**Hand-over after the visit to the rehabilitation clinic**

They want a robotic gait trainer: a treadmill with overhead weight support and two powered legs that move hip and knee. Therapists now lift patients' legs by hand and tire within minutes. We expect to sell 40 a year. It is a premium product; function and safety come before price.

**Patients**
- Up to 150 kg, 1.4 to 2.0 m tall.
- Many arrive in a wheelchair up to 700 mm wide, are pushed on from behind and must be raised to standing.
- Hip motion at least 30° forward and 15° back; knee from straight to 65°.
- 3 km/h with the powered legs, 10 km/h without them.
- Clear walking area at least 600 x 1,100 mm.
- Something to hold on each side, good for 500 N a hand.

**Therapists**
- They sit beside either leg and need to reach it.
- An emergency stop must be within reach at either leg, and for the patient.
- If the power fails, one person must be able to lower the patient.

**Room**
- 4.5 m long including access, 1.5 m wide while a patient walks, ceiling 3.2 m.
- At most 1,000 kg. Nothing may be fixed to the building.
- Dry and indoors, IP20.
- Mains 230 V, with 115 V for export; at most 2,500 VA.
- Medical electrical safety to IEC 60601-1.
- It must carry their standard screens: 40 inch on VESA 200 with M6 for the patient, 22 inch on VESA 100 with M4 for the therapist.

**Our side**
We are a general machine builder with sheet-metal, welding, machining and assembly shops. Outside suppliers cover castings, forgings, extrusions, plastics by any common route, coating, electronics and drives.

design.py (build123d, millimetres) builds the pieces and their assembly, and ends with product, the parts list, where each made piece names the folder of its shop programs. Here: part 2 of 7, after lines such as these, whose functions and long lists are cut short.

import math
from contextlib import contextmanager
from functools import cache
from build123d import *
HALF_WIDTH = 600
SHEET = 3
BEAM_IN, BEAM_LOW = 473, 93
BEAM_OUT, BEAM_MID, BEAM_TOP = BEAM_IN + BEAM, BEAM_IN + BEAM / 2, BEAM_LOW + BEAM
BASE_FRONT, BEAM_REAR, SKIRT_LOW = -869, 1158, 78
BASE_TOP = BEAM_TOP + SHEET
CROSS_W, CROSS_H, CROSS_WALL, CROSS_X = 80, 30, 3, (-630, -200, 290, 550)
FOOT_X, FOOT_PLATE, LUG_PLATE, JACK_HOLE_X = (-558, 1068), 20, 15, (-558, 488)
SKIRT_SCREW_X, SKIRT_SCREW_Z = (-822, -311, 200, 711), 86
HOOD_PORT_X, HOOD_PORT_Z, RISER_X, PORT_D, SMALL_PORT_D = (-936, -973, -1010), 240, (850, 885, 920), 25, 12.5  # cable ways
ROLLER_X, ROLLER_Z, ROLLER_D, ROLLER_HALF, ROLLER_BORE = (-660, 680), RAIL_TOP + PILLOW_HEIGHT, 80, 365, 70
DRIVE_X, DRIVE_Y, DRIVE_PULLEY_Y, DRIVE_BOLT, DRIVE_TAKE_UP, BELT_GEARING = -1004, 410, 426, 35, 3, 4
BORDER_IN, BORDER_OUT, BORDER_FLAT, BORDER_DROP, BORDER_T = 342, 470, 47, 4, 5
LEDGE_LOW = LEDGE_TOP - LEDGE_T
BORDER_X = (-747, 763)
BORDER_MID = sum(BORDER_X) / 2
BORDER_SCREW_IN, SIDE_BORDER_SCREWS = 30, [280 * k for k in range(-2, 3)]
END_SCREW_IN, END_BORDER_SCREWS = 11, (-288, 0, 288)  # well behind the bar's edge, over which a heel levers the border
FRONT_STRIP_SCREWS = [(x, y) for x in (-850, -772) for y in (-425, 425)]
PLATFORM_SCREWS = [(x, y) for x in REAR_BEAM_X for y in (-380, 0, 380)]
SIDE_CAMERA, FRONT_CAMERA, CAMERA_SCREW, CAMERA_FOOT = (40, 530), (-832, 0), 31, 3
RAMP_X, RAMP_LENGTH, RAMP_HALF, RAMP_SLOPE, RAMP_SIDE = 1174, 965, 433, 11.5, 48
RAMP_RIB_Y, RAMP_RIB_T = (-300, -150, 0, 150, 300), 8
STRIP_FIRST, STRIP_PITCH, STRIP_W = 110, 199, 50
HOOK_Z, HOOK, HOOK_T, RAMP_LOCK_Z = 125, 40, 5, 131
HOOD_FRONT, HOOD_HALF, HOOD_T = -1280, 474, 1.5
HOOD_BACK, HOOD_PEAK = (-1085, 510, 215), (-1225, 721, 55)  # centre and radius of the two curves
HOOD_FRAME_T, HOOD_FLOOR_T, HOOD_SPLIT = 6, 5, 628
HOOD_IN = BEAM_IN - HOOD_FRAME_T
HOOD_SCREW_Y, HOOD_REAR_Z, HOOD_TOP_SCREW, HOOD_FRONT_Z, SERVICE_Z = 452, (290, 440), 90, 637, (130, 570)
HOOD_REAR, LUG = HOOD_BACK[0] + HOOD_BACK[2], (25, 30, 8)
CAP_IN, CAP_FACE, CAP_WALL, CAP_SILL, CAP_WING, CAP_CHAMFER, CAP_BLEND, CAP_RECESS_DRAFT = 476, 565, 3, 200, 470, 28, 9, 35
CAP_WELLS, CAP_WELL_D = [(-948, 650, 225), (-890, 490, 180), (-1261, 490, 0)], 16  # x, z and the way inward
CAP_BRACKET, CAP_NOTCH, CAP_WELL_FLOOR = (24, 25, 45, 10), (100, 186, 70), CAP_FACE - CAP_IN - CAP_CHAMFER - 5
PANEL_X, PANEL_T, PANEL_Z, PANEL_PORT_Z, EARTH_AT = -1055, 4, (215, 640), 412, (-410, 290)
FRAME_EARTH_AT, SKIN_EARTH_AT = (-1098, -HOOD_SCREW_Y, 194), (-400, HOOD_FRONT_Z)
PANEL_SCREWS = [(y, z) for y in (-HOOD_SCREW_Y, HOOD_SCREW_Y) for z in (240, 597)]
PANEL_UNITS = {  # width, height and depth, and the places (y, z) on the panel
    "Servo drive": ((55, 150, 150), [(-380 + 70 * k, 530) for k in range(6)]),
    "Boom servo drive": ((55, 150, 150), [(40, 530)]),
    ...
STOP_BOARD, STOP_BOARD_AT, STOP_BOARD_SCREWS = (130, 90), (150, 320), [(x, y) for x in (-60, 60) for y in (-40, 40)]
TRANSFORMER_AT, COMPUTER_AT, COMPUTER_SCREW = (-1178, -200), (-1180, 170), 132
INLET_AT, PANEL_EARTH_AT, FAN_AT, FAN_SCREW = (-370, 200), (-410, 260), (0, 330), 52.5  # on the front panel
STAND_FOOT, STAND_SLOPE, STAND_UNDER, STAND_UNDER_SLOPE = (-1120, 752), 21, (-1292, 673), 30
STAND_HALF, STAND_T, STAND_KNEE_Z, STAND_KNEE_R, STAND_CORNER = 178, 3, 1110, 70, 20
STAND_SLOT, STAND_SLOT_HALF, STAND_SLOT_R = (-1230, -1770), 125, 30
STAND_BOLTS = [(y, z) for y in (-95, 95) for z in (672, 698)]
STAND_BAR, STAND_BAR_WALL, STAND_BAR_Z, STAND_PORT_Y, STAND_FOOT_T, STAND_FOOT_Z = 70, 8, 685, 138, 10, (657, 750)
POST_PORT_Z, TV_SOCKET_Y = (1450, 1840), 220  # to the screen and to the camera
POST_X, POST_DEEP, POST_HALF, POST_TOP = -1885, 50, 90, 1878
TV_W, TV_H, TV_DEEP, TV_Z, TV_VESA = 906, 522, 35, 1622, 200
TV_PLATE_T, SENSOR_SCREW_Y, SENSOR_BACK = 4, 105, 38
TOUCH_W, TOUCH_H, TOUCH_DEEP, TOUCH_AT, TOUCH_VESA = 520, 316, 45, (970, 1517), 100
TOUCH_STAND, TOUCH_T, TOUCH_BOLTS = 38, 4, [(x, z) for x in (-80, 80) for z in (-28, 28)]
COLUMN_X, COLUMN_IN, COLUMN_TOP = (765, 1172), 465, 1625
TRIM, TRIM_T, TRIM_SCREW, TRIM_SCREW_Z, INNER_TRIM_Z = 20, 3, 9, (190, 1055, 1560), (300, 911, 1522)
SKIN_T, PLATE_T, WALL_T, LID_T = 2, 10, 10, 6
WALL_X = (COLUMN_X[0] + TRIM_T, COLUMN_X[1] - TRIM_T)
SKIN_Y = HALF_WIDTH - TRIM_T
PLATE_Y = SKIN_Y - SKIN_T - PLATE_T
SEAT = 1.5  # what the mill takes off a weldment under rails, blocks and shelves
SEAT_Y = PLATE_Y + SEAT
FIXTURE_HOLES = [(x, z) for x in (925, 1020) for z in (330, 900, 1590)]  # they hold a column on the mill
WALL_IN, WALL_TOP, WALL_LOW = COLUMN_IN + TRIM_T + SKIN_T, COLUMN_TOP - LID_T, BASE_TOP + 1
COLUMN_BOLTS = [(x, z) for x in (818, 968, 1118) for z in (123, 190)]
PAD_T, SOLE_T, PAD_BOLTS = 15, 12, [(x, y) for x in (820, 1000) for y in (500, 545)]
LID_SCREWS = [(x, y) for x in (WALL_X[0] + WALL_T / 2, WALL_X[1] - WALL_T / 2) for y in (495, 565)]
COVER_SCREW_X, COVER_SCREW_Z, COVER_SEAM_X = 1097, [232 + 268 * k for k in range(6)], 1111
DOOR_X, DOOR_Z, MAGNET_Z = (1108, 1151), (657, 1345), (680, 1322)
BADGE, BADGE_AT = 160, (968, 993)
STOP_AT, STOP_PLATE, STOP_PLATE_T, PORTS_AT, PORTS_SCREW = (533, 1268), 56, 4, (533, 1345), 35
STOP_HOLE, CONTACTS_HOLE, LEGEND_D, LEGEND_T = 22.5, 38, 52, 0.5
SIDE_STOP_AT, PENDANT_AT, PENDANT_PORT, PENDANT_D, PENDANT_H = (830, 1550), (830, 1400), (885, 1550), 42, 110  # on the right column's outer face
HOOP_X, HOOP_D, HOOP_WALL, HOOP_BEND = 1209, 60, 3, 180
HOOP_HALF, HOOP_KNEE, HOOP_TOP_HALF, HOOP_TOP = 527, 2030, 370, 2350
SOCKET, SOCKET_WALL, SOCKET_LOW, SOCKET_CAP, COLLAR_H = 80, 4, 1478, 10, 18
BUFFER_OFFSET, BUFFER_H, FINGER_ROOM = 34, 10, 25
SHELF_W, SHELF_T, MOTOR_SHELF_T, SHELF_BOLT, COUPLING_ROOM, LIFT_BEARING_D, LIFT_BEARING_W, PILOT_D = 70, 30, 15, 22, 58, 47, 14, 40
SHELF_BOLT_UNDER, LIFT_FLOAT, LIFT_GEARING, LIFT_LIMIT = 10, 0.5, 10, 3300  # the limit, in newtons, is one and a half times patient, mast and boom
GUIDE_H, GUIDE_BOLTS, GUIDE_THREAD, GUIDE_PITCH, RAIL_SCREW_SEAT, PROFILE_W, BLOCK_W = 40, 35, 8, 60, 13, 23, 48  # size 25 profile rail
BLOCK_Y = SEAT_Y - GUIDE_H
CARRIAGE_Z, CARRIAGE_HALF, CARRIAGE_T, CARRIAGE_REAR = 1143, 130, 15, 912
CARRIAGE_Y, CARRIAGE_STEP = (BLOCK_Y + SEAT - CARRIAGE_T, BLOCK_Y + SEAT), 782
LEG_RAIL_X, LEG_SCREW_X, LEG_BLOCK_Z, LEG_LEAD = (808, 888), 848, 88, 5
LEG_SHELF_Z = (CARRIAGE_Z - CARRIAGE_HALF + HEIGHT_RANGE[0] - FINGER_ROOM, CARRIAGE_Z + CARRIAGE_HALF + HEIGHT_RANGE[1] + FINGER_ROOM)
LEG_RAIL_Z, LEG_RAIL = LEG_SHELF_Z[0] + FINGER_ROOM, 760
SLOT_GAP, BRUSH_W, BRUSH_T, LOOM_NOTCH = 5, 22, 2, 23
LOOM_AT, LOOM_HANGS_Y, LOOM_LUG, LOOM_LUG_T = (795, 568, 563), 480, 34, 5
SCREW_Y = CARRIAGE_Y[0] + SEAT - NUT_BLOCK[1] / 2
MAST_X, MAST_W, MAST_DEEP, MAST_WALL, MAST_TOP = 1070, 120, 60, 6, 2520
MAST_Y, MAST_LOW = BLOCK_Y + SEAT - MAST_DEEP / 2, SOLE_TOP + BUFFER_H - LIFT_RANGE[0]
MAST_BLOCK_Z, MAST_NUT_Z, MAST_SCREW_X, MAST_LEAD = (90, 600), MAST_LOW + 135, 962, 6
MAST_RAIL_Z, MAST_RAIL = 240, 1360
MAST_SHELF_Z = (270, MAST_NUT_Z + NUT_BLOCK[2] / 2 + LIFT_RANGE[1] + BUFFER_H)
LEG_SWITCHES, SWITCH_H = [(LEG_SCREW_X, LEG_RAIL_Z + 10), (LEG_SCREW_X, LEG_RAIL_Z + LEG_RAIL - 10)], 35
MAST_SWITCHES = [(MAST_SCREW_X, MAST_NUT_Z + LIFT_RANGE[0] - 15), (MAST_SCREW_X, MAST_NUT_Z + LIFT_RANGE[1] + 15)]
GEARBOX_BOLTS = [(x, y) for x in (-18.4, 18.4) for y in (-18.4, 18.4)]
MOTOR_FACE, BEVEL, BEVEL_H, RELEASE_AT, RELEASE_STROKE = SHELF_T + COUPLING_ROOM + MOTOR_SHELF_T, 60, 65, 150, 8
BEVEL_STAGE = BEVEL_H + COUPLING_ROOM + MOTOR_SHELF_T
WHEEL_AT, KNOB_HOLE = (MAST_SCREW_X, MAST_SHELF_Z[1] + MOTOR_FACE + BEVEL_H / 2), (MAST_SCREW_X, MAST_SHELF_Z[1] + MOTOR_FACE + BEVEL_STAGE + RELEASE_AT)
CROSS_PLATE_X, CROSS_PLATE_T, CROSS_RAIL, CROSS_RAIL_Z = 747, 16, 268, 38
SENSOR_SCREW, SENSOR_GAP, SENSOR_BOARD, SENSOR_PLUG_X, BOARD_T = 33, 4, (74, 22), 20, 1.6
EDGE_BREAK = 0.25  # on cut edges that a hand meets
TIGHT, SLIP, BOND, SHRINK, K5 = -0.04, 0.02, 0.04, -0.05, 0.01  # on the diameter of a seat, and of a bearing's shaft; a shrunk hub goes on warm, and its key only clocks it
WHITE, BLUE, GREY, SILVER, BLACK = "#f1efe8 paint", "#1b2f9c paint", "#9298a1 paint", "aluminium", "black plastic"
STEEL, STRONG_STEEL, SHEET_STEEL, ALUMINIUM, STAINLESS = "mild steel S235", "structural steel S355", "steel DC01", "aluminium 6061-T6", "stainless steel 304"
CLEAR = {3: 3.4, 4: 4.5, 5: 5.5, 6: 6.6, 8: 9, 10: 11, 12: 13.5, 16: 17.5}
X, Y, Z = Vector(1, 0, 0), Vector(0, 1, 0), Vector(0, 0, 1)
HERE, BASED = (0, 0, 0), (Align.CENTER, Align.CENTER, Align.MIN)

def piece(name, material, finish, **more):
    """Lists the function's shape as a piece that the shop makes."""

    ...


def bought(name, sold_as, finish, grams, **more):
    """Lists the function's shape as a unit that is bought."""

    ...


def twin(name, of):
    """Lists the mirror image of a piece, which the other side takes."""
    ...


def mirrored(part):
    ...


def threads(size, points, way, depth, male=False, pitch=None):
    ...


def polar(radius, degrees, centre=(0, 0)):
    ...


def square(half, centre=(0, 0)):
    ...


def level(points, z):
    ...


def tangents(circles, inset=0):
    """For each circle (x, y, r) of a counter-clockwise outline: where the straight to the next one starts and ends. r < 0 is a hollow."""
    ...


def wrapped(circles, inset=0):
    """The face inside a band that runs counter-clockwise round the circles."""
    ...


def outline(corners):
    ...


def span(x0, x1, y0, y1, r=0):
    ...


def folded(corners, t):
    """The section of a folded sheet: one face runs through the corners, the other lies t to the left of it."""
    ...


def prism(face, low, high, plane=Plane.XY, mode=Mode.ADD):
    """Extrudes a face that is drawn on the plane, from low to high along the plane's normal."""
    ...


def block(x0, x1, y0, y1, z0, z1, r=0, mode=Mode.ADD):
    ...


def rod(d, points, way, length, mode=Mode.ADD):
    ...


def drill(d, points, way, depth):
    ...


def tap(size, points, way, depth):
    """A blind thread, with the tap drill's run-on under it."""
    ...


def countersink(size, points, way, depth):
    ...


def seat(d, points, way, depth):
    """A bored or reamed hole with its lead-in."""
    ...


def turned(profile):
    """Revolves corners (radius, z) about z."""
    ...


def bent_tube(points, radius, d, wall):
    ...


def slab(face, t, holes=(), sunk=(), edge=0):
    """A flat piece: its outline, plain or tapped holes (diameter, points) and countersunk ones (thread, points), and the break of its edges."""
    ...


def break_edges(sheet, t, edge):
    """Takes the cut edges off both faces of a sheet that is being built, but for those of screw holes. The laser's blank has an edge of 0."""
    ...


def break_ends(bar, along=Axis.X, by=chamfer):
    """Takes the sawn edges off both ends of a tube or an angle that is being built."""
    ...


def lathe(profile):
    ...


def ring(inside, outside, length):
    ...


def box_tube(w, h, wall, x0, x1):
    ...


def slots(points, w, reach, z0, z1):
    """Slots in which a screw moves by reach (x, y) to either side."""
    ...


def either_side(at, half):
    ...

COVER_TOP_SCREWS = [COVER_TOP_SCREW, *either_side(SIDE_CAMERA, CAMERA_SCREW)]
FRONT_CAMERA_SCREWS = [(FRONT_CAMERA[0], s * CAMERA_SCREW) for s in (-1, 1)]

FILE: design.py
@piece("Belt drive bracket", STEEL, WHITE)
def make_belt_drive_bracket():
    low = SKIRT_LOW + HOOD_FLOOR_T - ROLLER_Z
    with BuildPart() as bracket:
        prism(outline([(-85, low), (85, low), (52, 52, 10), (-52, 52, 10)]), 0, 10)
        for w, points in ((70.5, [(0, 0)]), (7.5, square(DRIVE_BOLT))):
            slots(points, w, (DRIVE_TAKE_UP, 0), 0, 10)
    return bracket.part


# ================================================================ covers of the base
@piece("Right side cover", SHEET_STEEL, WHITE)
def make_right_side_cover(edge=EDGE_BREAK):
    top, inner = BASE_TOP, BORDER_OUT + 1 - HALF_WIDTH
    with BuildPart() as cover:
        prism(folded([(0, SKIRT_LOW - top), (0, 0, 2 * SHEET), (inner, 0)], SHEET), BASE_FRONT, BORDER_X[1], Plane.YZ)
        drill(22, [(x, BEAM_MID - HALF_WIDTH, 0) for x in JACK_HOLE_X], -Z, SHEET)
        drill(CLEAR[5], [(x, 0, SKIRT_SCREW_Z - top) for x in SKIRT_SCREW_X], -Y, SHEET)
        for d, points in ((SMALL_PORT_D, [SIDE_CAMERA]), (CLEAR[4], COVER_TOP_SCREWS)):
            drill(d, [(x, y - HALF_WIDTH, 0) for x, y in points], -Z, SHEET)
        break_edges(cover, SHEET, edge)
    return cover.part


@twin("Left side cover", "Right side cover")
def make_left_side_cover(edge=EDGE_BREAK):
    return mirrored(make_right_side_cover(edge))


def border(half, screws, inset, edge):
    """Its outer edge runs along x; it slopes down to the belt, bears a person on its overhang, and both ends are mitred."""
    wide = BORDER_OUT - BORDER_IN
    with BuildPart() as sheet:
        prism(folded([(0, 0), (BORDER_FLAT, 0, 2 * BORDER_T), (wide, -BORDER_DROP)], BORDER_T), -half, half, Plane.YZ)
        prism(outline([(1 - half, 0), (half - 1, 0), (half - wide - 3, wide + 2), (wide + 3 - half, wide + 2)]), -10, 10, mode=Mode.INTERSECT)
        break_edges(sheet, BORDER_T, edge)
        countersink(6, [(x, inset, BORDER_T) for x in screws], -Z, BORDER_T)
    return sheet.part


@piece("Side border", STRONG_STEEL, "#e2dfd6 paint")
def make_side_border(edge=EDGE_BREAK):
    return border(BORDER_X[1] - BORDER_MID, SIDE_BORDER_SCREWS, BORDER_SCREW_IN, edge)


@piece("End border", STRONG_STEEL, "#e2dfd6 paint")
def make_end_border(edge=EDGE_BREAK):
    return border(BORDER_OUT, END_BORDER_SCREWS, END_SCREW_IN, edge)


@piece("Front strip", STEEL, WHITE)
def make_front_strip(edge=EDGE_BREAK):
    return slab(span(BASE_FRONT, BORDER_X[0] - 1, -BORDER_OUT, BORDER_OUT), BORDER_T, [(SMALL_PORT_D, [FRONT_CAMERA]), (4, FRONT_CAMERA_SCREWS)], [(6, FRONT_STRIP_SCREWS)], edge=edge)


@piece("Platform", STRONG_STEEL, WHITE)
def make_platform(edge=EDGE_BREAK):
    return slab(span(BORDER_X[1] + 1, COLUMN_X[1], 1 - BORDER_OUT, BORDER_OUT - 1), SHEET, sunk=[(4, PLATFORM_SCREWS)], edge=edge)


@bought("Gait camera", "USB gait camera 5 V, 120 frames a second, with a foot plate", "white plastic", 140)
def make_gait_camera():
    """It looks along x, and its lead leaves underneath."""
    with BuildPart() as camera:
        block(-30, 30, -CAMERA_SCREW - 6, CAMERA_SCREW + 6, 0, CAMERA_FOOT, 6)
        prism(outline([(-28, 0), (30, 0), (30, 54, 8), (-4, 54, 10), (-28, 34, 10)]), -25, 25, Plane.XZ)
        drill(12, [(30, 0, 34)], -X, 3)
        drill(20, [HERE], Z, 6)
        drill(CLEAR[4], [(0, s * CAMERA_SCREW, 0) for s in (-1, 1)], Z, CAMERA_FOOT)
    return camera.part


# ================================================================ ramp
RAMP_FALL = math.tan(math.radians(RAMP_SLOPE))


@piece("Ramp", "aluminium 5052-H32", WHITE)
def make_ramp(edge=EDGE_BREAK):
    floor = lambda x: x * RAMP_FALL - (BASE_TOP - 1) / math.cos(math.radians(RAMP_SLOPE))
    touch, end = (-RAMP_SIDE - floor(0)) / RAMP_FALL, RAMP_LENGTH - 85
    with BuildPart() as ramp:
        prism(folded([(RAMP_HALF, -RAMP_SIDE), (RAMP_HALF, 0, 8), (-RAMP_HALF, 0, 8), (-RAMP_HALF, -RAMP_SIDE)], SHEET), 0, end, Plane.YZ)
        prism(outline([(touch, -RAMP_SIDE), (end, -RAMP_SIDE), (end, floor(end))]), -RAMP_HALF, RAMP_HALF, Plane.XZ, Mode.SUBTRACT)
        prism(outline([(0, -8), (0, -RAMP_SIDE), (12, -RAMP_SIDE)]), -RAMP_HALF, RAMP_HALF, Plane.XZ, Mode.SUBTRACT)
        prism(outline([(end, 12 - RAMP_HALF), (RAMP_LENGTH, 12 - RAMP_HALF, 6), (RAMP_LENGTH, RAMP_HALF - 12, 6), (end, RAMP_HALF - 12)]), -SHEET, 0)
        break_edges(ramp, SHEET, edge)
    return ramp.part


@piece("Ramp rib", "aluminium 5052-H32", WHITE)
def make_ramp_rib(edge=EDGE_BREAK):
    under = lambda x: BASE_TOP - SHEET / math.cos(math.radians(RAMP_SLOPE)) - x * RAMP_FALL
    notch, toe = BEAM_REAR + HOOK - RAMP_X, 900
    hook = [(notch - HOOK_T - 2, 140), (notch - HOOK_T - 2, HOOK_Z + HOOK), (notch + 2, HOOK_Z + HOOK), (notch + 2, 118)]
    return slab(outline([(2, under(2)), (2, 140), *hook, (690, 0), (toe, 0), (toe, under(toe))]), RAMP_RIB_T, [(CLEAR[5], [(notch + LUG[0] / 2, RAMP_LOCK_Z)])], edge=edge)


@bought("Grip strip", "self-adhesive anti-slip tape 50 x 840", "black rubber", 35, material="rubber")
def make_grip_strip():
    return slab(span(-STRIP_W / 2, STRIP_W / 2, 13 - RAMP_HALF, RAMP_HALF - 13), 1)


# ================================================================ hood
HOOD_SLOPE = tangents([HOOD_BACK, HOOD_PEAK])[0][2]  # direction of the top's normal


def hood_corners(inset):
    """Where the hood's top meets its rear and its front, that far under the surface."""
    back, peak = HOOD_BACK[2] - inset, HOOD_PEAK[2] - inset
    return [(HOOD_BACK[0] + back, HOOD_BACK[1] + back * math.tan(math.radians(HOOD_SLOPE / 2)), back), (HOOD_PEAK[0] - peak, HOOD_PEAK[1] + peak / math.tan(math.radians(HOOD_SLOPE / 2)), peak)]


def hood_top_screw():
    x, z = polar(HOOD_BACK[2], HOOD_SLOPE, HOOD_BACK)
    return polar(HOOD_TOP_SCREW, HOOD_SLOPE + 90, (x, z)), polar(1, HOOD_SLOPE)


@piece("Hood frame", STEEL, WHITE)
def make_hood_frame(edge=EDGE_BREAK):
    rear, tail, sill = HOOD_REAR - HOOD_T - 0.2, LEDGE_LOW, CROSS_X[0] - CROSS_W / 2 - 1
    with BuildPart() as frame:
        prism(outline([(HOOD_FRONT + HOOD_T + 0.2, SKIRT_LOW), (sill, SKIRT_LOW), (sill, 100), (-735, 100), (-735, tail), (rear, tail), *hood_corners(HOOD_T + 0.2)]), 0, HOOD_FRAME_T)
        for window in ((-1230, -1105, 220, 430), (-1025, -925, 275, 430), (-1200, -1105, 515, 620), (DRIVE_X - 56, DRIVE_X + 56, 96, 190)):
            block(*window, 0, HOOD_FRAME_T, 12, Mode.SUBTRACT)
        drill(6, [(x, z, 0) for x, z, _ in CAP_WELLS], Z, HOOD_FRAME_T)
        drill(PORT_D, [(x, HOOD_PORT_Z, 0) for x in HOOD_PORT_X], Z, HOOD_FRAME_T)
        break_edges(frame, HOOD_FRAME_T, edge)
    return frame.part


@piece("Hood floor", STEEL, WHITE)
def make_hood_floor(edge=EDGE_BREAK):
    return slab(span(HOOD_FRONT + 4, CROSS_X[0] - CROSS_W / 2, -HOOD_IN, HOOD_IN), HOOD_FLOOR_T, [(CLEAR[8], [TRANSFORMER_AT]), (5, [(COMPUTER_AT[0], COMPUTER_AT[1] + s * COMPUTER_SCREW) for s in (-1, 1)])], edge=edge)


@piece("Hood end floor", SHEET_STEEL, WHITE)
def make_hood_end_floor(edge=EDGE_BREAK):  # closes the hood's end from below to fingers, and lets air through
    half, wide = (HOOD_REAR - HOOD_FRONT) / 2 - 8, HALF_WIDTH - BEAM_IN - 7
    with BuildPart() as floor:
        prism(outline([(-half, 0), (half, 0), (half - 6, wide, 6), (6 - half, wide, 6)]), 0, SHEET)
        with BuildSketch():
            with Locations((0, wide / 2)), GridLocations(25, 0, 13, 1):
                SlotOverall(76, 6, rotation=90)
        extrude(amount=SHEET, mode=Mode.SUBTRACT)
        break_edges(floor, SHEET, edge)
    return floor.part


@piece("Frame lug", STEEL, WHITE)
def make_frame_lug():
    return slab(span(-LUG[0] / 2, LUG[0] / 2, -LUG[1] / 2, LUG[1] / 2), LUG[2], [(5, [(0, 0)])])


@piece("Stand bar", STEEL, WHITE)
def make_stand_bar():
    with BuildPart() as bar:
        box_tube(STAND_BAR, STAND_BAR, STAND_BAR_WALL, -HOOD_IN, HOOD_IN)
        drill(8, [(y, STAND_BAR / 2, z - STAND_BAR_Z) for y, z in STAND_BOLTS], -Y, STAND_BAR_WALL)
        drill(PORT_D, [(STAND_PORT_Y, STAND_BAR / 2, 10)], -Y, STAND_BAR)
    return bar.part


@piece("Hood skin", SHEET_STEEL, WHITE)
def make_hood_skin(edge=EDGE_BREAK):
    (x, z), (nx, nz) = hood_top_screw()
    with BuildPart() as skin:
        prism(folded([(HOOD_REAR, BEAM_TOP - 3), *hood_corners(0), (HOOD_FRONT, HOOD_SPLIT)], HOOD_T), -HOOD_HALF, HOOD_HALF, Plane.XZ)
        for y in (-HOOD_SCREW_Y, HOOD_SCREW_Y):
            drill(CLEAR[5], [(HOOD_REAR, y, h) for h in HOOD_REAR_Z], -X, HOOD_T)
            drill(CLEAR[5], [(x, y, z)], (-nx, 0, -nz), HOOD_T)
            drill(CLEAR[5], [(HOOD_FRONT, y, HOOD_FRONT_Z)], X, HOOD_T)
        drill(CLEAR[8], [(HOOD_FRONT, *p) for p in STAND_BOLTS], X, HOOD_T)
        drill(CLEAR[5], [(HOOD_FRONT, *SKIN_EARTH_AT)], X, HOOD_T)
        drill(PORT_D, [(HOOD_FRONT, STAND_PORT_Y, STAND_BAR_Z + 10)], X, HOOD_T)
        break_edges(skin, HOOD_T, edge)
    return skin.part


@piece("Service panel", SHEET_STEEL, WHITE)
def make_service_panel(edge=EDGE_BREAK):
    screws = [(y, z) for y in (-HOOD_SCREW_Y, HOOD_SCREW_Y) for z in SERVICE_Z]
    with BuildPart() as panel:
        add(slab(span(-HOOD_HALF, HOOD_HALF, SKIRT_LOW, HOOD_SPLIT - 1, 3), HOOD_T, [(CLEAR[5], [*screws, PANEL_EARTH_AT]), (CLEAR[4], either_side(INLET_AT, 32) + square(FAN_SCREW, FAN_AT))]))
        with BuildSketch():
            with Locations(INLET_AT):
                RectangleRounded(49, 61, 2)
            with Locations(FAN_AT), GridLocations(0, 10, 1, 9):
                SlotOverall(90, 6)
            with Locations((0, 525)), GridLocations(130, 14, 6, 5):
                SlotOverall(110, 5)
            with Locations((TRANSFORMER_AT[1], 150)), GridLocations(120, 12, 2, 9):
                SlotOverall(110, 6)
        extrude(amount=HOOD_T, mode=Mode.SUBTRACT)
        break_edges(panel, HOOD_T, edge)
    return panel.part


@piece("Hood end bracket", "ABS", "grey plastic")
def make_hood_end_bracket():  # glued under the hood end's face; its foot lies under a well, through which it is screwed down
    wide, near, far, foot = CAP_BRACKET
    with BuildPart() as bracket:
        prism(outline([(-9, 0), (far, 0), (far, CAP_FACE - CAP_WALL - BEAM_IN), (near, CAP_FACE - CAP_WALL - BEAM_IN), (near, foot, 8), (-9, foot)]), -wide / 2, wide / 2, Plane.XZ)
        drill(CLEAR[6], [(0, 0, foot)], -Z, foot)
    return bracket.part


# ================================================================ electrics under the hood
PANEL_PORTS = [(y, PANEL_PORT_Z) for name in ("Servo drive", "Boom servo drive", "Belt servo drive") for y, _ in PANEL_UNITS[name][1]]


def panel_screws(name):
    (_, h, _), places = PANEL_UNITS[name]
    return [(y, z + s * (h / 2 + 9)) for y, z in places for s in (-1, 1)]


@piece("Electrical panel", "galvanised steel DX51D", "zinc steel")
def make_electrical_panel():
    board = [(STOP_BOARD_AT[0] + x, STOP_BOARD_AT[1] + y) for x, y in STOP_BOARD_SCREWS]
    return slab(span(4 - HOOD_IN, HOOD_IN - 4, *PANEL_Z, 6), PANEL_T, [(CLEAR[5], [*PANEL_SCREWS, EARTH_AT]), (PORT_D, PANEL_PORTS), (4, [p for name in PANEL_UNITS for p in panel_screws(name)]), (3, board)])


def panel_unit(name, plugs=2):
    """A case on a back plate with two screw holes, and its sockets in front."""
    w, h, deep = PANEL_UNITS[name][0]
    with BuildPart() as unit:
        block(-w / 2, w / 2, -h / 2 - 16, h / 2 + 16, 0, 3, 3)
        block(-w / 2, w / 2, -h / 2, h / 2, 3, deep - 8)
        for k in range(plugs):
            block(-w / 3, w / 3, h * ((k + 0.2) / plugs - 0.5), h * ((k + 0.8) / plugs - 0.5), deep - 8, deep)
        drill(CLEAR[4], [(0, s * (h / 2 + 9), 0) for s in (-1, 1)], Z, 3)
    return unit.part


@bought("Servo drive", "servo drive 230 V 750 W, 13 A peak, EtherCAT, 24 V logic, safe torque off, dynamic brake, brake output", "dark grey plastic", 1300)
def make_servo_drive():
    return panel_unit("Servo drive", 3)


@bought("Boom servo drive", "servo drive 230 V 750 W, 13 A peak, EtherCAT, 24 V logic, safe torque off, brake output, without dynamic brake", "dark grey plastic", 1250)
def make_boom_servo_drive():  # it leaves the windings open when it is off, so that the handwheel turns freely; brake and lead screw each hold the patient
    return panel_unit("Boom servo drive", 3)


@bought("Belt servo drive", "servo drive 230 V 1.5 kW, 25 A peak, EtherCAT, 24 V logic, safe torque off, dynamic brake", "dark grey plastic", 2200)
def make_belt_servo_drive():
    return panel_unit("Belt servo drive", 3)


@bought("Power supply", "medical power supply 230 V to 24 V 10 A", SILVER, 1000)
def make_power_supply():
    return panel_unit("Power supply")


@bought("Camera supply", "DC-DC converter 24 V to 12 V 2.5 A", "grey plastic", 130)
def make_camera_supply():
    return panel_unit("Camera supply")


@bought("Contactor", "contactor 25 A, coil 24 V 5 W, mirror contact", "grey plastic", 480)
def make_contactor():
    return panel_unit("Contactor")


@bought("Mains filter", "medical mains filter 250 V 20 A", "steel", 450)
def make_mains_filter():
    return panel_unit("Mains filter")


@bought("Inrush limiter", "inrush current limiter 115 to 250 V 25 A, 48 A peak, with bypass relay and thermal fuse", "grey plastic", 200)
def make_inrush_limiter():
    return panel_unit("Inrush limiter")


@bought("Circuit breakers", "three circuit breakers 230 V, C10, C4 and C2, on a rail", "grey plastic", 480)
def make_circuit_breakers():
    return panel_unit("Circuit breakers")


@bought("Fuse block", "electronic fuse block 24 V, five ways of 1 to 6 A", "grey plastic", 170)
def make_fuse_block():
    return panel_unit("Fuse block")


@bought("Terminal block", "terminal block 32 A with earth terminal", "grey plastic", 220)
def make_terminal_block():
    return panel_unit("Terminal block", 4)


@bought("Braking resistor", "braking resistor 40 ohm 200 W with thermal cut-out", SILVER, 450)
def make_braking_resistor():
    return panel_unit("Braking resistor", 1)


@bought("Isolating transformer", "toroidal isolating transformer 115/230 V to 230 V 2500 VA, potted, with thermal fuse", "black paint", 19000)
def make_isolating_transformer():
    return lathe([(4.5, 0), (96, 0, 15), (96, 105, 15), (40, 105), (40, 95), (4.5, 95)])


@bought("Computer", "fanless industrial computer 24 V 60 W with motion card", "dark grey paint", 3200)
def make_computer():
    with BuildPart() as computer:
        block(-80, 80, -COMPUTER_SCREW - 10, COMPUTER_SCREW + 10, 0, 3, 4)
        block(-85, 85, -120, 120, 3, 70, 4)
        for x in range(-75, 76, 15):
            block(x - 2, x + 2, -115, 115, 70, 80)
        drill(CLEAR[5], [(0, s * COMPUTER_SCREW, 0) for s in (-1, 1)], Z, 3)
    return computer.part


@bought("Mains inlet", "IEC 60320 C20 inlet 250 V 20 A with two-pole switch and fuse", BLACK, 110, threads=threads(4, level(either_side((0, 0), 32), 0), -Z, 8))
def make_mains_inlet():
    with BuildPart() as socket:
        block(-39, 39, -33, 33, -8, 0, 4)
        block(-24, 24, -30, 30, -45, 3, 2)
        drill(4, level(either_side((0, 0), 32), 0), -Z, 8)
        block(-16, 16, -26, -2, -12, 3, mode=Mode.SUBTRACT)
    return socket.part

@bought("Fan", "fan 120 x 38, 24 V 4 W", BLACK, 260, threads=threads(4, level(square(FAN_SCREW), 0), -Z, 10))
def make_fan():
    with BuildPart() as fan:
        block(-60, 60, -60, 60, -38, 0, 6)
        drill(114, [(0, 0, 0)], -Z, 38)
        rod(44, [(0, 0, -3)], -Z, 35)
        with Locations((0, 0, -36)), PolarLocations(39, 4):
            Box(40, 6, 4)
        drill(4, level(square(FAN_SCREW), 0), -Z, 10)
    return fan.part


@piece("Stop board", "FR4", "green")
def make_stop_board():
    return slab(span(-STOP_BOARD[0] / 2, STOP_BOARD[0] / 2, -STOP_BOARD[1] / 2, STOP_BOARD[1] / 2), BOARD_T, [(3.2, STOP_BOARD_SCREWS)])


@bought("Board spacer", "nylon spacer M3 x 4", "white plastic", 0.1)
def make_board_spacer():
    return ring(3.2, 6, SENSOR_GAP)


# ================================================================ screen stand, welded; the patient's screen
STAND_TAPER = (STAND_HALF - POST_HALF) / (STAND_FOOT[0] - POST_X + POST_DEEP)
SLOT_TAPER = (STAND_SLOT_HALF - STAND_SLOT_R) / (STAND_SLOT[0] - STAND_SLOT[1])
STAND_REAR = HOOD_FRONT - 1.5


def stand_half(x):
    return STAND_HALF + (x - STAND_FOOT[0]) * STAND_TAPER


def slot_half(x):
    return STAND_SLOT_HALF + (x - STAND_SLOT[0]) * SLOT_TAPER


def stand_over(x, inset=0):
    slope = math.radians(STAND_SLOPE)
    return STAND_FOOT[1] + (STAND_FOOT[0] - x) * math.tan(slope) - inset / math.cos(slope)


def stand_under(x, inset=0):
    slope = math.radians(STAND_UNDER_SLOPE)
    return STAND_UNDER[1] + (STAND_UNDER[0] - x) * math.tan(slope) + inset / math.cos(slope)


def stand_skin(corners, t, slot_from, height, slope, edge, rounding=0):
    """The upper or lower skin: it tapers, bends up to the post, and has the slot, cut square to the sheet."""
    front, rear, lean = POST_X - POST_DEEP, STAND_FOOT[0], math.radians(slope)
    with BuildPart() as skin:
        prism(folded(corners, t), -STAND_HALF, STAND_HALF, Plane.XZ)
        prism(outline([(front - 5, -stand_half(front - 5)), (rear + 5, -stand_half(rear + 5)), (rear + 5, stand_half(rear + 5)), (front - 5, stand_half(front - 5))]), 600, STAND_KNEE_Z, mode=Mode.INTERSECT)
        end, corner = (slot_from - STAND_SLOT[1]) / math.cos(lean) - 10, slot_half(slot_from - 10) - 10
        face = Plane((STAND_SLOT[1], 0, height(STAND_SLOT[1])), (math.cos(lean), 0, -math.sin(lean)), (math.sin(lean), 0, math.cos(lean)))
        prism(wrapped([(0, 0, STAND_SLOT_R - 1), (end, -corner, 9), (end, corner, 9)]), -5, 5, face, Mode.SUBTRACT)
        if rounding:
            fillet([e for e in skin.edges() if abs(e.length - t) < 0.2 and abs(e.center().Y) > STAND_HALF - 1], rounding)
        break_edges(skin, t, edge)
    return skin.part


@piece("Stand top", SHEET_STEEL, GREY)
def make_stand_top(edge=EDGE_BREAK):
    return stand_skin([STAND_FOOT, (POST_X, stand_over(POST_X), STAND_KNEE_R), (POST_X, STAND_KNEE_Z)], STAND_T, STAND_SLOT[0], stand_over, STAND_SLOPE, edge, STAND_CORNER)


@piece("Stand bottom", SHEET_STEEL, GREY)
def make_stand_bottom(edge=EDGE_BREAK):
    front = POST_X - POST_DEEP
    return stand_skin([(front, STAND_KNEE_Z), (front, stand_under(front), STAND_KNEE_R + 20), STAND_UNDER], STAND_T, STAND_SLOT[0], stand_under, STAND_UNDER_SLOPE, edge)


def stand_wall(start, far_end, taper, gaps, edge):
    """An upright wall between the skins; its end follows the hood's corner, and is notched for the foot. The gaps let its square edges clear the skins and the foot."""
    (over, under), (_, (x, z, r)) = [STAND_T + gap for gap in gaps[:2]], hood_corners(-1.5)
    hood = z - (start - x) / math.tan(math.radians(HOOD_SLOPE))
    corners = [(start, hood), (start, stand_over(start, over)), *far_end(over, under), (STAND_REAR, stand_under(STAND_REAR, under)), (x, z, r)]
    along = lambda x: STAND_REAR + (x - STAND_REAR) * math.hypot(1, taper)
    with BuildPart() as wall:
        add(slab(outline([(along(c[0]), *c[1:]) for c in corners]), STAND_T))
        block(along(HOOD_FRONT - STAND_FOOT_T - gaps[2]), start, *STAND_FOOT_Z, 0, STAND_T, mode=Mode.SUBTRACT)
        break_edges(wall, STAND_T, edge)
    return wall.part


@piece("Stand side", SHEET_STEEL, GREY)
def make_stand_side(edge=EDGE_BREAK):
    def knee(over, under):
        back, front = POST_X - over - 0.2, POST_X - POST_DEEP + under
        return [(back, stand_over(back, over), STAND_KNEE_R + over), (back, STAND_KNEE_Z), (front, STAND_KNEE_Z), (front, stand_under(front, under), STAND_KNEE_R + 20 - under)]

    return stand_wall(-1165, knee, STAND_TAPER, (0.2, 0.05, 0.35), edge)


SLOT_END = STAND_SLOT[1] - STAND_SLOT_R


@piece("Stand slot wall", SHEET_STEEL, GREY)
def make_stand_slot_wall(edge=EDGE_BREAK):
    return stand_wall(-1200, lambda over, under: [(SLOT_END, stand_over(SLOT_END, over)), (SLOT_END, stand_under(SLOT_END, under))], SLOT_TAPER, (0.05, 0.3, 0), edge)


@piece("Stand slot end", SHEET_STEEL, GREY)
def make_stand_slot_end():
    half, x = slot_half(SLOT_END) + STAND_T, SLOT_END - 0.6
    return slab(span(-half, half, stand_under(x - STAND_T, STAND_T + 0.1), stand_over(x, STAND_T + 0.1)), STAND_T)


@piece("Stand foot", STEEL, GREY)
def make_stand_foot(edge=EDGE_BREAK):  # all four walls are welded to it
    half, ports = stand_half(HOOD_FRONT), [(s * STAND_PORT_Y, STAND_BAR_Z + 10) for s in (-1, 1)]
    return slab(span(-half, half, *STAND_FOOT_Z), STAND_FOOT_T, [(CLEAR[8], STAND_BOLTS), (PORT_D + 7, ports)], edge=edge)


@piece("Screen post", STEEL, WHITE)
def make_screen_post():
    with BuildPart() as post:
        box_tube(2 * POST_HALF, POST_DEEP, STAND_T, 0, POST_TOP - STAND_KNEE_Z)
        break_ends(post)
        drill(PORT_D, [(POST_PORT_Z[0] - STAND_KNEE_Z, -POST_HALF, 0)], Y, STAND_T)
        drill(PORT_D, [(POST_PORT_Z[1] - STAND_KNEE_Z, 0, -POST_DEEP / 2)], Z, STAND_T)
    return post.part


SHELF_Z = TV_H / 2 + 4


@piece("Screen plate", SHEET_STEEL, "black paint")
def make_screen_plate(edge=EDGE_BREAK):  # VESA 200
    with BuildPart() as plate:
        prism(folded([(-130, TV_PLATE_T), (SHELF_Z, TV_PLATE_T, 2 * TV_PLATE_T), (SHELF_Z, -70)], -TV_PLATE_T), -125, 125, Plane.YZ)
        drill(CLEAR[6], level(square(TV_VESA / 2), 0), Z, TV_PLATE_T)
        drill(CLEAR[4], [(s * SENSOR_SCREW_Y, SHELF_Z, -SENSOR_BACK) for s in (-1, 1)], -Y, TV_PLATE_T)
        break_edges(plate, TV_PLATE_T, edge)
    return plate.part


def screen(w, h, deep, bezel, size, vesa):
    with BuildPart() as case:
        block(-w / 2, w / 2, -h / 2, h / 2, deep - 16, deep, 5)
        block(40 - w / 2, w / 2 - 40, 25 - h / 2, h / 2 - 40, 0, deep - 16, 20)
        block(bezel - w / 2, w / 2 - bezel, bezel - h / 2, h / 2 - bezel, deep - 1.5, deep, mode=Mode.SUBTRACT)
        drill(size, level(square(vesa / 2), 0), Z, 12)
    return case.part


@bought("Patient screen", "40 inch display 230 V 70 W, VESA 200", BLACK, 7500, threads=threads(6, level(square(TV_VESA / 2), 0), Z, 12))
def make_patient_screen():
    with BuildPart() as case:
        add(screen(TV_W, TV_H, TV_DEEP, 11, 6, TV_VESA))
        block(TV_SOCKET_Y - 40, TV_SOCKET_Y + 40, POST_PORT_Z[0] - TV_Z - 20, POST_PORT_Z[0] - TV_Z + 20, 0, 10, 4, Mode.SUBTRACT)  # the sockets
    return case.part


@bought("Depth camera", "depth camera bar 12 V 15 W, USB 3", BLACK, 970, threads=threads(4, level(either_side((0, 0), SENSOR_SCREW_Y), 0), Z, 10))
def make_depth_camera():
    with BuildPart() as camera:
        block(-120, 120, -30, 30, 0, 20, 5)
        block(-50, 50, -20, 50, 20, 32)
        block(-125, 125, 15, 80, 32, 76, 4)
        drill(22, [(-95, 80, 54), (-30, 80, 54)], -Y, 2)
        drill(4, level(either_side((0, 0), SENSOR_SCREW_Y), 0), Z, 10)
    return camera.part


# ================================================================ columns
def rail_screws(start, length):
    pitches = length // GUIDE_PITCH
    return [start + length / 2 + GUIDE_PITCH * (k - pitches / 2) for k in range(pitches + 1)]


def shelf_bolts(x, near, far, stages=(0,)):
    """The bolts (x, z) of a lift's motor shelves and its two bearing shelves; the drive lies beyond the near one."""
    way = math.copysign(1, far - near)
    heights = (*[near - way * (MOTOR_FACE - MOTOR_SHELF_T / 2 + stage) for stage in stages], near - way * SHELF_BOLT_UNDER, far + way * SHELF_BOLT_UNDER)
    return [(x + s * SHELF_BOLT, z) for z in heights for s in (-1, 1)]


def rail_seat(x, start, length):
    """The rail is pushed against the groove's front flank."""
    return span(x - PROFILE_W / 2, x + PROFILE_W / 2 + 1, start - 10, start + length + 10, 8)


def shelf_seats(x, near, far, stages=(0,)):
    way = math.copysign(1, far - near)
    ends = [(near + way * 9, near - way * (MOTOR_FACE + stages[-1] + 9)), (far - way * 9, far + way * (SHELF_T + 9))]
    return [span(x - SHELF_W / 2 - 2, x + SHELF_W / 2 + 2, min(zs), max(zs), 8) for zs in ends]


LEG_LIFT, BOOM_LIFT = (LEG_SCREW_X, *LEG_SHELF_Z, (0,)), (MAST_SCREW_X, *MAST_SHELF_Z[::-1], (0, BEVEL_STAGE))
TRIM_X = (COLUMN_X[0] + TRIM_SCREW, COLUMN_X[1] - TRIM_SCREW)
TRIM_SCREWS = [(x, z) for x in TRIM_X for z in TRIM_SCREW_Z]
TOUCH_SCREWS = [(TOUCH_AT[0] + x, TOUCH_AT[1] + z) for x, z in TOUCH_BOLTS]
TOUCH_PORT = (TOUCH_AT[0], TOUCH_AT[1] - 100)
MAGNETS = [(sum(DOOR_X) / 2, z) for z in MAGNET_Z]


def column_plate(blank, holes, lifts, rails, inward, edge):
    """inward: +1 or -1, the side that the lifts are on. Their seats are milled, and their holes drilled, after welding."""
    rails = [(x, LEG_RAIL_Z, LEG_RAIL) for x in LEG_RAIL_X] + rails
    face, screws = PLATE_T * (inward > 0), [(x, z) for x, start, length in rails for z in rail_screws(start, length)]
    with BuildPart() as plate:
        add(slab(blank, PLATE_T, [(6, screws + LEG_SWITCHES), (4, TRIM_SCREWS), (CLEAR[6], FIXTURE_HOLES), *holes], edge=edge))
        for seat_face in [rail_seat(*rail) for rail in rails] + [f for lift in lifts for f in shelf_seats(*lift)]:
            prism(seat_face, face - SEAT, face + SEAT, mode=Mode.SUBTRACT)
        for size, points in ((10, COLUMN_BOLTS), (8, [p for lift in lifts for p in shelf_bolts(*lift)])):
            countersink(size, level(points, PLATE_T - face), Z * inward, PLATE_T)
    return plate.part


@piece("Right column plate", STEEL, WHITE)
def make_right_column_plate(edge=EDGE_BREAK):
    holes = [(6, MAST_SWITCHES), (PORT_D, [WHEEL_AT, KNOB_HOLE]), (CONTACTS_HOLE, [SIDE_STOP_AT]), (SMALL_PORT_D + 3, [PENDANT_PORT])]
    return column_plate(span(*WALL_X, SKIRT_LOW, WALL_TOP), holes, [LEG_LIFT, BOOM_LIFT], [(MAST_X, MAST_RAIL_Z, MAST_RAIL)], 1, edge)


@piece("Left column plate", STEEL, WHITE)
def make_left_column_plate(edge=EDGE_BREAK):
    with BuildSketch() as blank:
        add(span(*WALL_X, SKIRT_LOW, WALL_TOP))
        add(span(DOOR_X[0] + 5, DOOR_X[1] - 5, DOOR_Z[0] + 50, DOOR_Z[1] - 50, 8), mode=Mode.SUBTRACT)
    return column_plate(blank.face(), [(CLEAR[4], TOUCH_SCREWS), (20.1, MAGNETS), (PORT_D, [TOUCH_PORT])], [LEG_LIFT], [], -1, edge)


def column_wall(low):
    block(WALL_IN, PLATE_Y, low, WALL_TOP, 0, WALL_T)
    tap(5, [(y, WALL_TOP, WALL_T / 2) for _, y in LID_SCREWS[:2]], -Y, 12)
    tap(4, [(WALL_IN, z, WALL_T / 2) for z in INNER_TRIM_Z], X, 10)


@piece("Column front wall", STEEL, WHITE)
def make_column_front_wall(edge=EDGE_BREAK):
    with BuildPart() as wall:
        column_wall(WALL_LOW)
        block(CARRIAGE_Y[0] - SLOT_GAP, CARRIAGE_Y[1] + SLOT_GAP, *LEG_SHELF_Z, 0, WALL_T, 5, Mode.SUBTRACT)  # the carriage's slot
        break_edges(wall, WALL_T, edge)
    return wall.part


@bought("Slot brush", "self-adhesive strip brush 22 x 830", "black rubber", 45, material="rubber")
def make_slot_brush():
    with BuildPart() as brush:
        block(0, BRUSH_W, LEG_SHELF_Z[0] - 10, LEG_SHELF_Z[1] + 10, 0, BRUSH_T)
        block(0, CARRIAGE_T / 2, CARRIAGE_Z - CARRIAGE_HALF, CARRIAGE_Z + CARRIAGE_HALF, 0, BRUSH_T, mode=Mode.SUBTRACT)
    return brush.part


@piece("Loom lug", STEEL, WHITE)
def make_loom_lug():  # grips the fixed end of the loop of cables that hangs from the carriage
    return slab(span(-LOOM_LUG / 2, LOOM_LUG / 2, -LOOM_LUG / 2, LOOM_LUG / 2), LOOM_LUG_T, [(PORT_D, [(0, 0)])])


@piece("Right rear wall", STEEL, WHITE)
def make_right_rear_wall(edge=EDGE_BREAK):
    with BuildPart() as wall:
        column_wall(SKIRT_LOW)
        break_edges(wall, WALL_T, edge)
    return wall.part


@piece("Left rear wall", STEEL, WHITE)
def make_left_rear_wall(edge=EDGE_BREAK):
    with BuildPart() as wall:
        column_wall(SKIRT_LOW)
        drill(CONTACTS_HOLE, [(*STOP_AT, 0)], Z, WALL_T)
        prism(Pos(*PORTS_AT) * span(-11, 11, -28, 28, 3), 0, WALL_T, mode=Mode.SUBTRACT)
        drill(4, [(PORTS_AT[0], PORTS_AT[1] + s * PORTS_SCREW, 0) for s in (-1, 1)], Z, WALL_T)
        break_edges(wall, WALL_T, edge)
    return wall.part


@bought("Data ports", "panel socket with two USB ports and one RJ45 port", "white plastic", 70)
def make_data_ports():
    with BuildPart() as socket:
        add(slab(span(-15, 15, -PORTS_SCREW - 6, PORTS_SCREW + 6, 4), 2, [(CLEAR[4], [(0, s * PORTS_SCREW) for s in (-1, 1)])]))
        block(-10.5, 10.5, -27.5, 27.5, -40, 0, 3)
        for w, low, high in ((13, -24, -18), (13, -9, -3), (15, 8, 22)):
            block(-w / 2, w / 2, low, high, -12, 2, mode=Mode.SUBTRACT)
    return socket.part


@piece("Stop button plate", STEEL, WHITE)
def make_stop_button_plate():  # a 22 mm button takes a panel of 6 at most
    return slab(span(-STOP_PLATE / 2, STOP_PLATE / 2, -STOP_PLATE / 2, STOP_PLATE / 2, 6), STOP_PLATE_T, [(STOP_HOLE, [(0, 0)])])


MAST_BUFFER = (MAST_X + MAST_W / 2 - MAST_WALL / 2, MAST_Y)


@piece("Column sole", STEEL, WHITE)
def make_column_sole():
    return slab(span(WALL_X[0] + WALL_T, WALL_X[1] - WALL_T, WALL_IN, PLATE_Y), SOLE_T, [(CLEAR[12], PAD_BOLTS), (PORT_D, [(x, BEAM_MID) for x in RISER_X]), (6, [MAST_BUFFER])])


@piece("Cover lug", STEEL, WHITE)
def make_cover_lug():
    return slab(span(-10, WALL_X[1] - WALL_T - COVER_SCREW_X, -10, 10), LUG[2], [(5, [(0, 0)])])


@piece("Left column lid", STEEL, WHITE)
def make_left_column_lid(edge=EDGE_BREAK):
    return slab(span(*WALL_X, WALL_IN - SKIN_T, SKIN_Y), LID_T, [(CLEAR[5], LID_SCREWS)], edge=edge)


@piece("Right column lid", STEEL, WHITE)
def make_right_column_lid(edge=EDGE_BREAK):
    with BuildPart() as lid:
        add(make_left_column_lid(edge=0))
        block(MAST_X - MAST_W / 2 - 4, MAST_X + MAST_W / 2 + 4, COLUMN_IN - 20, BLOCK_Y + 4, 0, LID_T, 8, Mode.SUBTRACT)
        break_edges(lid, LID_T, edge)
    return lid.part


def column_skin(holes, edge=0):
    return slab(span(*WALL_X, SKIRT_LOW, WALL_TOP), SKIN_T, [(16.5, COLUMN_BOLTS), (CLEAR[5], TRIM_SCREWS), *holes], edge=edge)


@piece("Right column skin", SHEET_STEEL, WHITE)
def make_right_column_skin(edge=EDGE_BREAK):
    return column_skin([(PORT_D, [WHEEL_AT, KNOB_HOLE]), (STOP_HOLE, [SIDE_STOP_AT]), (SMALL_PORT_D, [PENDANT_PORT])], edge)


@piece("Left column skin", SHEET_STEEL, WHITE)
def make_left_column_skin(edge=EDGE_BREAK):
    with BuildPart() as skin:
        add(column_skin([(CLEAR[4], TOUCH_SCREWS), (PORT_D, [TOUCH_PORT])]))
        block(DOOR_X[0] - 1, DOOR_X[1] + 1, DOOR_Z[0] - 1, DOOR_Z[1] + 1, 0, SKIN_T, 5, Mode.SUBTRACT)
        break_edges(skin, SKIN_T, edge)
    return skin.part


@piece("Cable door", SHEET_STEEL, WHITE)
def make_cable_door(edge=EDGE_BREAK):
    return slab(span(*DOOR_X, *DOOR_Z, 4), SKIN_T, edge=edge)


@bought("Door magnet", "pot magnet 20 x 10", "steel", 22)
def make_door_magnet():
    return lathe([(0, 0), (10, 0), (10, PLATE_T), (0, PLATE_T)])


@piece("Name plate", "aluminium 5052-H32", "#4d525a paint")
def make_name_plate():
    return slab(span(-BADGE / 2, BADGE / 2, -BADGE / 2, BADGE / 2, 8), 2)


INNER_TRIM_X = (WALL_X[0] + WALL_T / 2, WALL_X[1] - WALL_T / 2)


@piece("Column inner cover", SHEET_STEEL, WHITE)
def make_column_inner_cover(edge=EDGE_BREAK):
    return slab(span(WALL_X[0], COVER_SEAM_X - 0.5, WALL_LOW, WALL_TOP), SKIN_T, [(CLEAR[5], [(COVER_SCREW_X, z) for z in COVER_SCREW_Z]), (CLEAR[4], [(INNER_TRIM_X[0], z) for z in INNER_TRIM_Z])], edge=edge)


@piece("Column inner strip", SHEET_STEEL, WHITE)
def make_column_inner_strip(edge=EDGE_BREAK):
    return slab(span(COVER_SEAM_X + 0.5, WALL_X[1], WALL_LOW, WALL_TOP), SKIN_T, [(CLEAR[4], [(INNER_TRIM_X[1], z) for z in INNER_TRIM_Z])], edge=edge)


def trim(low, screws, inset):
    """An angle along z; the screws go through the leg that lies along x."""
    with BuildPart() as angle:
        prism(outline([(0, 0), (TRIM, 0), (TRIM, TRIM_T), (TRIM_T, TRIM_T), (TRIM_T, TRIM), (0, TRIM)]), low, COLUMN_TOP)
        break_ends(angle, Axis.Z)
        countersink(4, [(inset, 0, z) for z in screws], Y, TRIM_T)
    return angle.part


@piece("Outer trim", "aluminium 6063-T6", GREY)
def make_outer_trim():
    return trim(SKIRT_LOW, TRIM_SCREW_Z, TRIM_SCREW)


@twin("Outer trim mirrored", "Outer trim")
def make_outer_trim_mirrored():
    return mirrored(make_outer_trim())


@piece("Inner trim", "aluminium 6063-T6", GREY)
def make_inner_trim():
    return trim(WALL_LOW, INNER_TRIM_Z, TRIM_T + WALL_T / 2)


STOP_BUTTON = "emergency stop button 22 mm, two break contacts 24 V 3 A"


@bought("Stop button", STOP_BUTTON, "red plastic", 35, threads=threads(22, [(0, 0, 0)], -Z, 16, True))
def make_stop_button():
    return lathe([(0, -16), (11, -16), (11, 0), (15, 0), (15, 8), (11, 8), (11, 19), (18, 19), (18, 31, 6), (0, 31)])


@bought("Stop contacts", "contact block for " + STOP_BUTTON, BLACK, 40, threads=threads(22, [(0, 0, 0)], -Z, 14))
def make_stop_contacts():
    return lathe([(0, -14), (11, -14), (11, 0), (17, 0), (17, -42), (0, -42)])


@bought("Stop legend", "backing disc 52 for a 22 mm emergency stop", "yellow plastic", 2)
def make_stop_legend():
    return ring(STOP_HOLE, LEGEND_D, LEGEND_T)


@bought("Stop pendant", "hand-held grip with contact block for " + STOP_BUTTON + ", 3 m of coiled cord", "yellow plastic", 260, threads=threads(22, [(0, 0, 0)], -Z, 17))
def make_stop_pendant():  # the therapist takes it to either leg, or hands it to the patient
    r = PENDANT_D / 2
    with BuildPart() as grip:
        turned([(0, -PENDANT_H), (8, -PENDANT_H), (r, 20 - PENDANT_H, 6), (r, 0, 3), (11, 0), (11, -17), (0, -17)])
        block(-14, 14, -r - 1, 6 - r, 30 - PENDANT_H, -22)
        drill(20.1, [(0, -r - 1, -PENDANT_H / 2)], Y, 6)
    return grip.part


@bought("Pendant magnet", "pot magnet 20 x 6", "steel", 14)
def make_pendant_magnet():
    return lathe([(0, 0), (10, 0), (10, 6), (0, 6)])


@piece("Touchscreen bracket", SHEET_STEEL, "black paint")
def make_touchscreen_bracket():  # VESA 100
    t, high = TOUCH_T, TOUCH_STAND - TOUCH_T
    with BuildPart() as bracket:
        prism(folded([(-115, 0), (-66, 0, 2 * t), (-66, high, t), (66, high, t), (66, 0, 2 * t), (115, 0)], t), -65, 65, Plane.XZ)
        drill(CLEAR[4], level(square(TOUCH_VESA / 2), TOUCH_STAND), -Z, t)
        drill(4, level(TOUCH_BOLTS, t), -Z, t)
    return bracket.part


@bought("Touchscreen", "22 inch medical touchscreen 24 V 35 W, VESA 100", BLACK, 5200, threads=threads(4, level(square(TOUCH_VESA / 2), 0), Z, 12))
def make_touchscreen():
    return screen(TOUCH_W, TOUCH_H, TOUCH_DEEP, 22, 4, TOUCH_VESA)


# ================================================================ hoop
SOCKET_TOP = COLUMN_TOP + 2 - SOCKET_CAP
HOOP_LOW = SOCKET_TOP + SOCKET_CAP + COLLAR_H
HOOP_PATH = [(0, s * y, z - HOOP_LOW) for s, side in ((-1, 1), (1, -1)) for y, z in ((HOOP_HALF, HOOP_LOW), (HOOP_HALF, HOOP_KNEE), (HOOP_TOP_HALF, HOOP_TOP))[::side]]


@piece("Hoop", STAINLESS, "chrome")
def make_hoop():
    return bent_tube(HOOP_PATH, HOOP_BEND, HOOP_D, HOOP_WALL)


@piece("Hoop foot", STAINLESS, "chrome")
def make_hoop_foot():
    plug = HOOP_D / 2 - HOOP_WALL - 0.2
    with BuildPart() as foot:
        turned([(0, 0), (38, 0), (39, 1), (39, COLLAR_H - 2), (37, COLLAR_H), (plug, COLLAR_H), (plug, COLLAR_H + 24), (plug - 1, COLLAR_H + 25), (0, COLLAR_H + 25)])
        tap(16, [(0, 0, 0)], Z, 28)
    return foot.part


@piece("Hoop socket", STEEL, WHITE)
def make_hoop_socket():
    with BuildPart() as socket:
        box_tube(SOCKET, SOCKET, SOCKET_WALL, 0, SOCKET_TOP - SOCKET_LOW)
        prism(outline([(0, -SOCKET / 2), (SOCKET, SOCKET / 2), (0, SOCKET / 2)]), -SOCKET, SOCKET, mode=Mode.SUBTRACT)
    return socket.part


@piece("Socket cap", STEEL, WHITE)
def make_socket_cap():
    return slab(span(-SOCKET / 2, SOCKET / 2, -SOCKET / 2, SOCKET / 2, 6), SOCKET_CAP, [(CLEAR[16], [(0, 0)])])


# ================================================================ the screw lifts
def profile_rail(length):
    with BuildPart() as rail:
        block(-PROFILE_W / 2, PROFILE_W / 2, 0, length, 0, 22)
        for s in (-1, 1):
            prism(outline([(s * 11.5, 8), (s * 8.5, 11), (s * 8.5, 14), (s * 11.5, 17)]), -length, 0, Plane.XZ, Mode.SUBTRACT)
        drill(7, [(0, y, 0) for y in rail_screws(0, length)], Z, 22)
        drill(11, [(0, y, RAIL_SCREW_SEAT) for y in rail_screws(0, length)], Z, 9)
    return rail.part


@bought("Leg rail", "profile rail size 25 x 760", "steel", 2440)
def make_leg_rail():
    return profile_rail(LEG_RAIL)


@bought("Mast rail", "profile rail size 25 x 1360", "steel", 4370)
def make_mast_rail():
    return profile_rail(MAST_RAIL)


@bought("Cross rail", "profile rail size 25 x 268", "steel", 860)
def make_cross_rail():
    return profile_rail(CROSS_RAIL)


@bought("Rail block", "profile rail block size 25, HGH25CA", "steel", 510, threads=threads(6, level(square(GUIDE_BOLTS / 2), GUIDE_H), -Z, GUIDE_THREAD))
def make_rail_block():
    side = [(11.55, 0), (11.55, 8.1), (8.55, 11.1), (8.55, 13.9), (11.55, 16.9), (11.55, 22.05)]
    with BuildPart() as carriage:
        block(-BLOCK_W / 2, BLOCK_W / 2, -29, 29, 5.5, GUIDE_H)
        block(-23, 23, -42, 42, 5.5, GUIDE_H - 2)
        prism(outline(side + [(-x, z) for x, z in side[::-1]]), -42, 42, Plane.XZ, Mode.SUBTRACT)
        drill(6, level(square(GUIDE_BOLTS / 2), GUIDE_H), -Z, GUIDE_THREAD)
    return carriage.part


SHELF_BACK = SEAT_Y - SCREW_Y


def shelf(t, bolt_z):
    prism(outline([(-SHELF_W / 2, -30, 8), (SHELF_W / 2, -30, 8), (SHELF_W / 2, SHELF_BACK), (-SHELF_W / 2, SHELF_BACK)]), -t, 0)
    tap(8, [(s * SHELF_BOLT, SHELF_BACK, bolt_z) for s in (-1, 1)], -Y, 20)


@piece("Bearing shelf", ALUMINIUM, SILVER)
def make_bearing_shelf():
    with BuildPart() as plate:
        shelf(SHELF_T, -SHELF_BOLT_UNDER)
        drill(40, [(0, 0, 0)], -Z, SHELF_T)
        seat(LIFT_BEARING_D + SLIP, [(0, 0, 0)], -Z, LIFT_BEARING_W)
        tap(6, [(0, BUFFER_OFFSET, 0)], -Z, 13)
    return plate.part


@piece("Motor shelf", ALUMINIUM, SILVER)
def make_motor_shelf():
    with BuildPart() as plate:
        shelf(MOTOR_SHELF_T, -MOTOR_SHELF_T / 2)
        seat(PILOT_D, [(0, 0, 0)], -Z, MOTOR_SHELF_T)
        drill(CLEAR[5], level(GEARBOX_BOLTS, 0), -Z, MOTOR_SHELF_T)
    return plate.part


def bearing_outer(d, w, inner):
    r, s = d / 2, inner / 2 + 0.05
    track = [(s, w / 2 + 2.05), (s + 2, w / 2 + 2.05), (s + 2, w / 2 - 2.05), (s, w / 2 - 2.05)]
    return lathe([(r - 4, 0), (r - 0.5, 0), (r, 0.5), (r, w - 0.5), (r - 0.5, w), (r - 4, w), (r - 4, w - 0.5), (s, w - 0.5), *track, (s, 0.5), (r - 4, 0.5)])


def bearing_inner(bore, w, d):
    r, s = bore / 2, d / 2
    return lathe([(r + 0.6, 0), (s, 0), (s, w / 2 - 2), (s + 2, w / 2 - 2), (s + 2, w / 2 + 2), (s, w / 2 + 2), (s, w), (r + 0.6, w), (r, w - 0.6), (r, 0.6)])


@bought("Lift bearing outer", "BEARING 6204", "steel", 75)
def make_lift_bearing_outer():
    return bearing_outer(LIFT_BEARING_D, LIFT_BEARING_W, 28.6)


@bought("Lift bearing inner", "BEARING 6204", "steel", 35)
def make_lift_bearing_inner():
    return bearing_inner(20, LIFT_BEARING_W, 28.6)


FOOT_BEARING = "angular contact ball bearing 7204 B-2RS, 20 x 47 x 14, 29 kN static along its axis"


@bought("Foot bearing outer", FOOT_BEARING, "steel", 75)
def make_foot_bearing_outer():
    return bearing_outer(LIFT_BEARING_D, LIFT_BEARING_W, 30)


@bought("Foot bearing inner", FOOT_BEARING, "steel", 35)
def make_foot_bearing_inner():
    return bearing_inner(20, LIFT_BEARING_W, 30)


def buffer(high):
    return lathe([(0, -10), (3, -10), (3, 0), (10, 0), (10, high, 2), (0, high)])


@bought("Buffer", "rubber buffer 20 x 10, stud M6", "black rubber", 9, material="rubber", threads=threads(6, [HERE], -Z, 10, True))
def make_buffer():
    return buffer(BUFFER_H)


@bought("Tall buffer", "rubber buffer 20 x 25, stud M6", "black rubber", 15, material="rubber", threads=threads(6, [HERE], -Z, 10, True))
def make_tall_buffer():  # leaves room for a finger between carriage and shelf
    return buffer(FINGER_ROOM)


def lift_screw(d, shelves):
    """Between its shoulders from z = 0; the driven end points down. It stands on the foot bearing, and the upper one floats."""
    length, end, r, shoulder = shelves[1] - shelves[0] - LIFT_FLOAT, -SHELF_T - 30, 10 + K5 / 2, min(14, d / 2)
    body = [(shoulder, 0), (d / 2, 2), (d / 2, length - 2), (shoulder, length)]
    return lathe([(0, end), (6.5, end), (7, end + 0.5), (7, -22), (9.5, -22), (r, -21.5), (r, 0), *body, (r, length), (r, length + 15.5), (9.5, length + 16), (0, length + 16)])
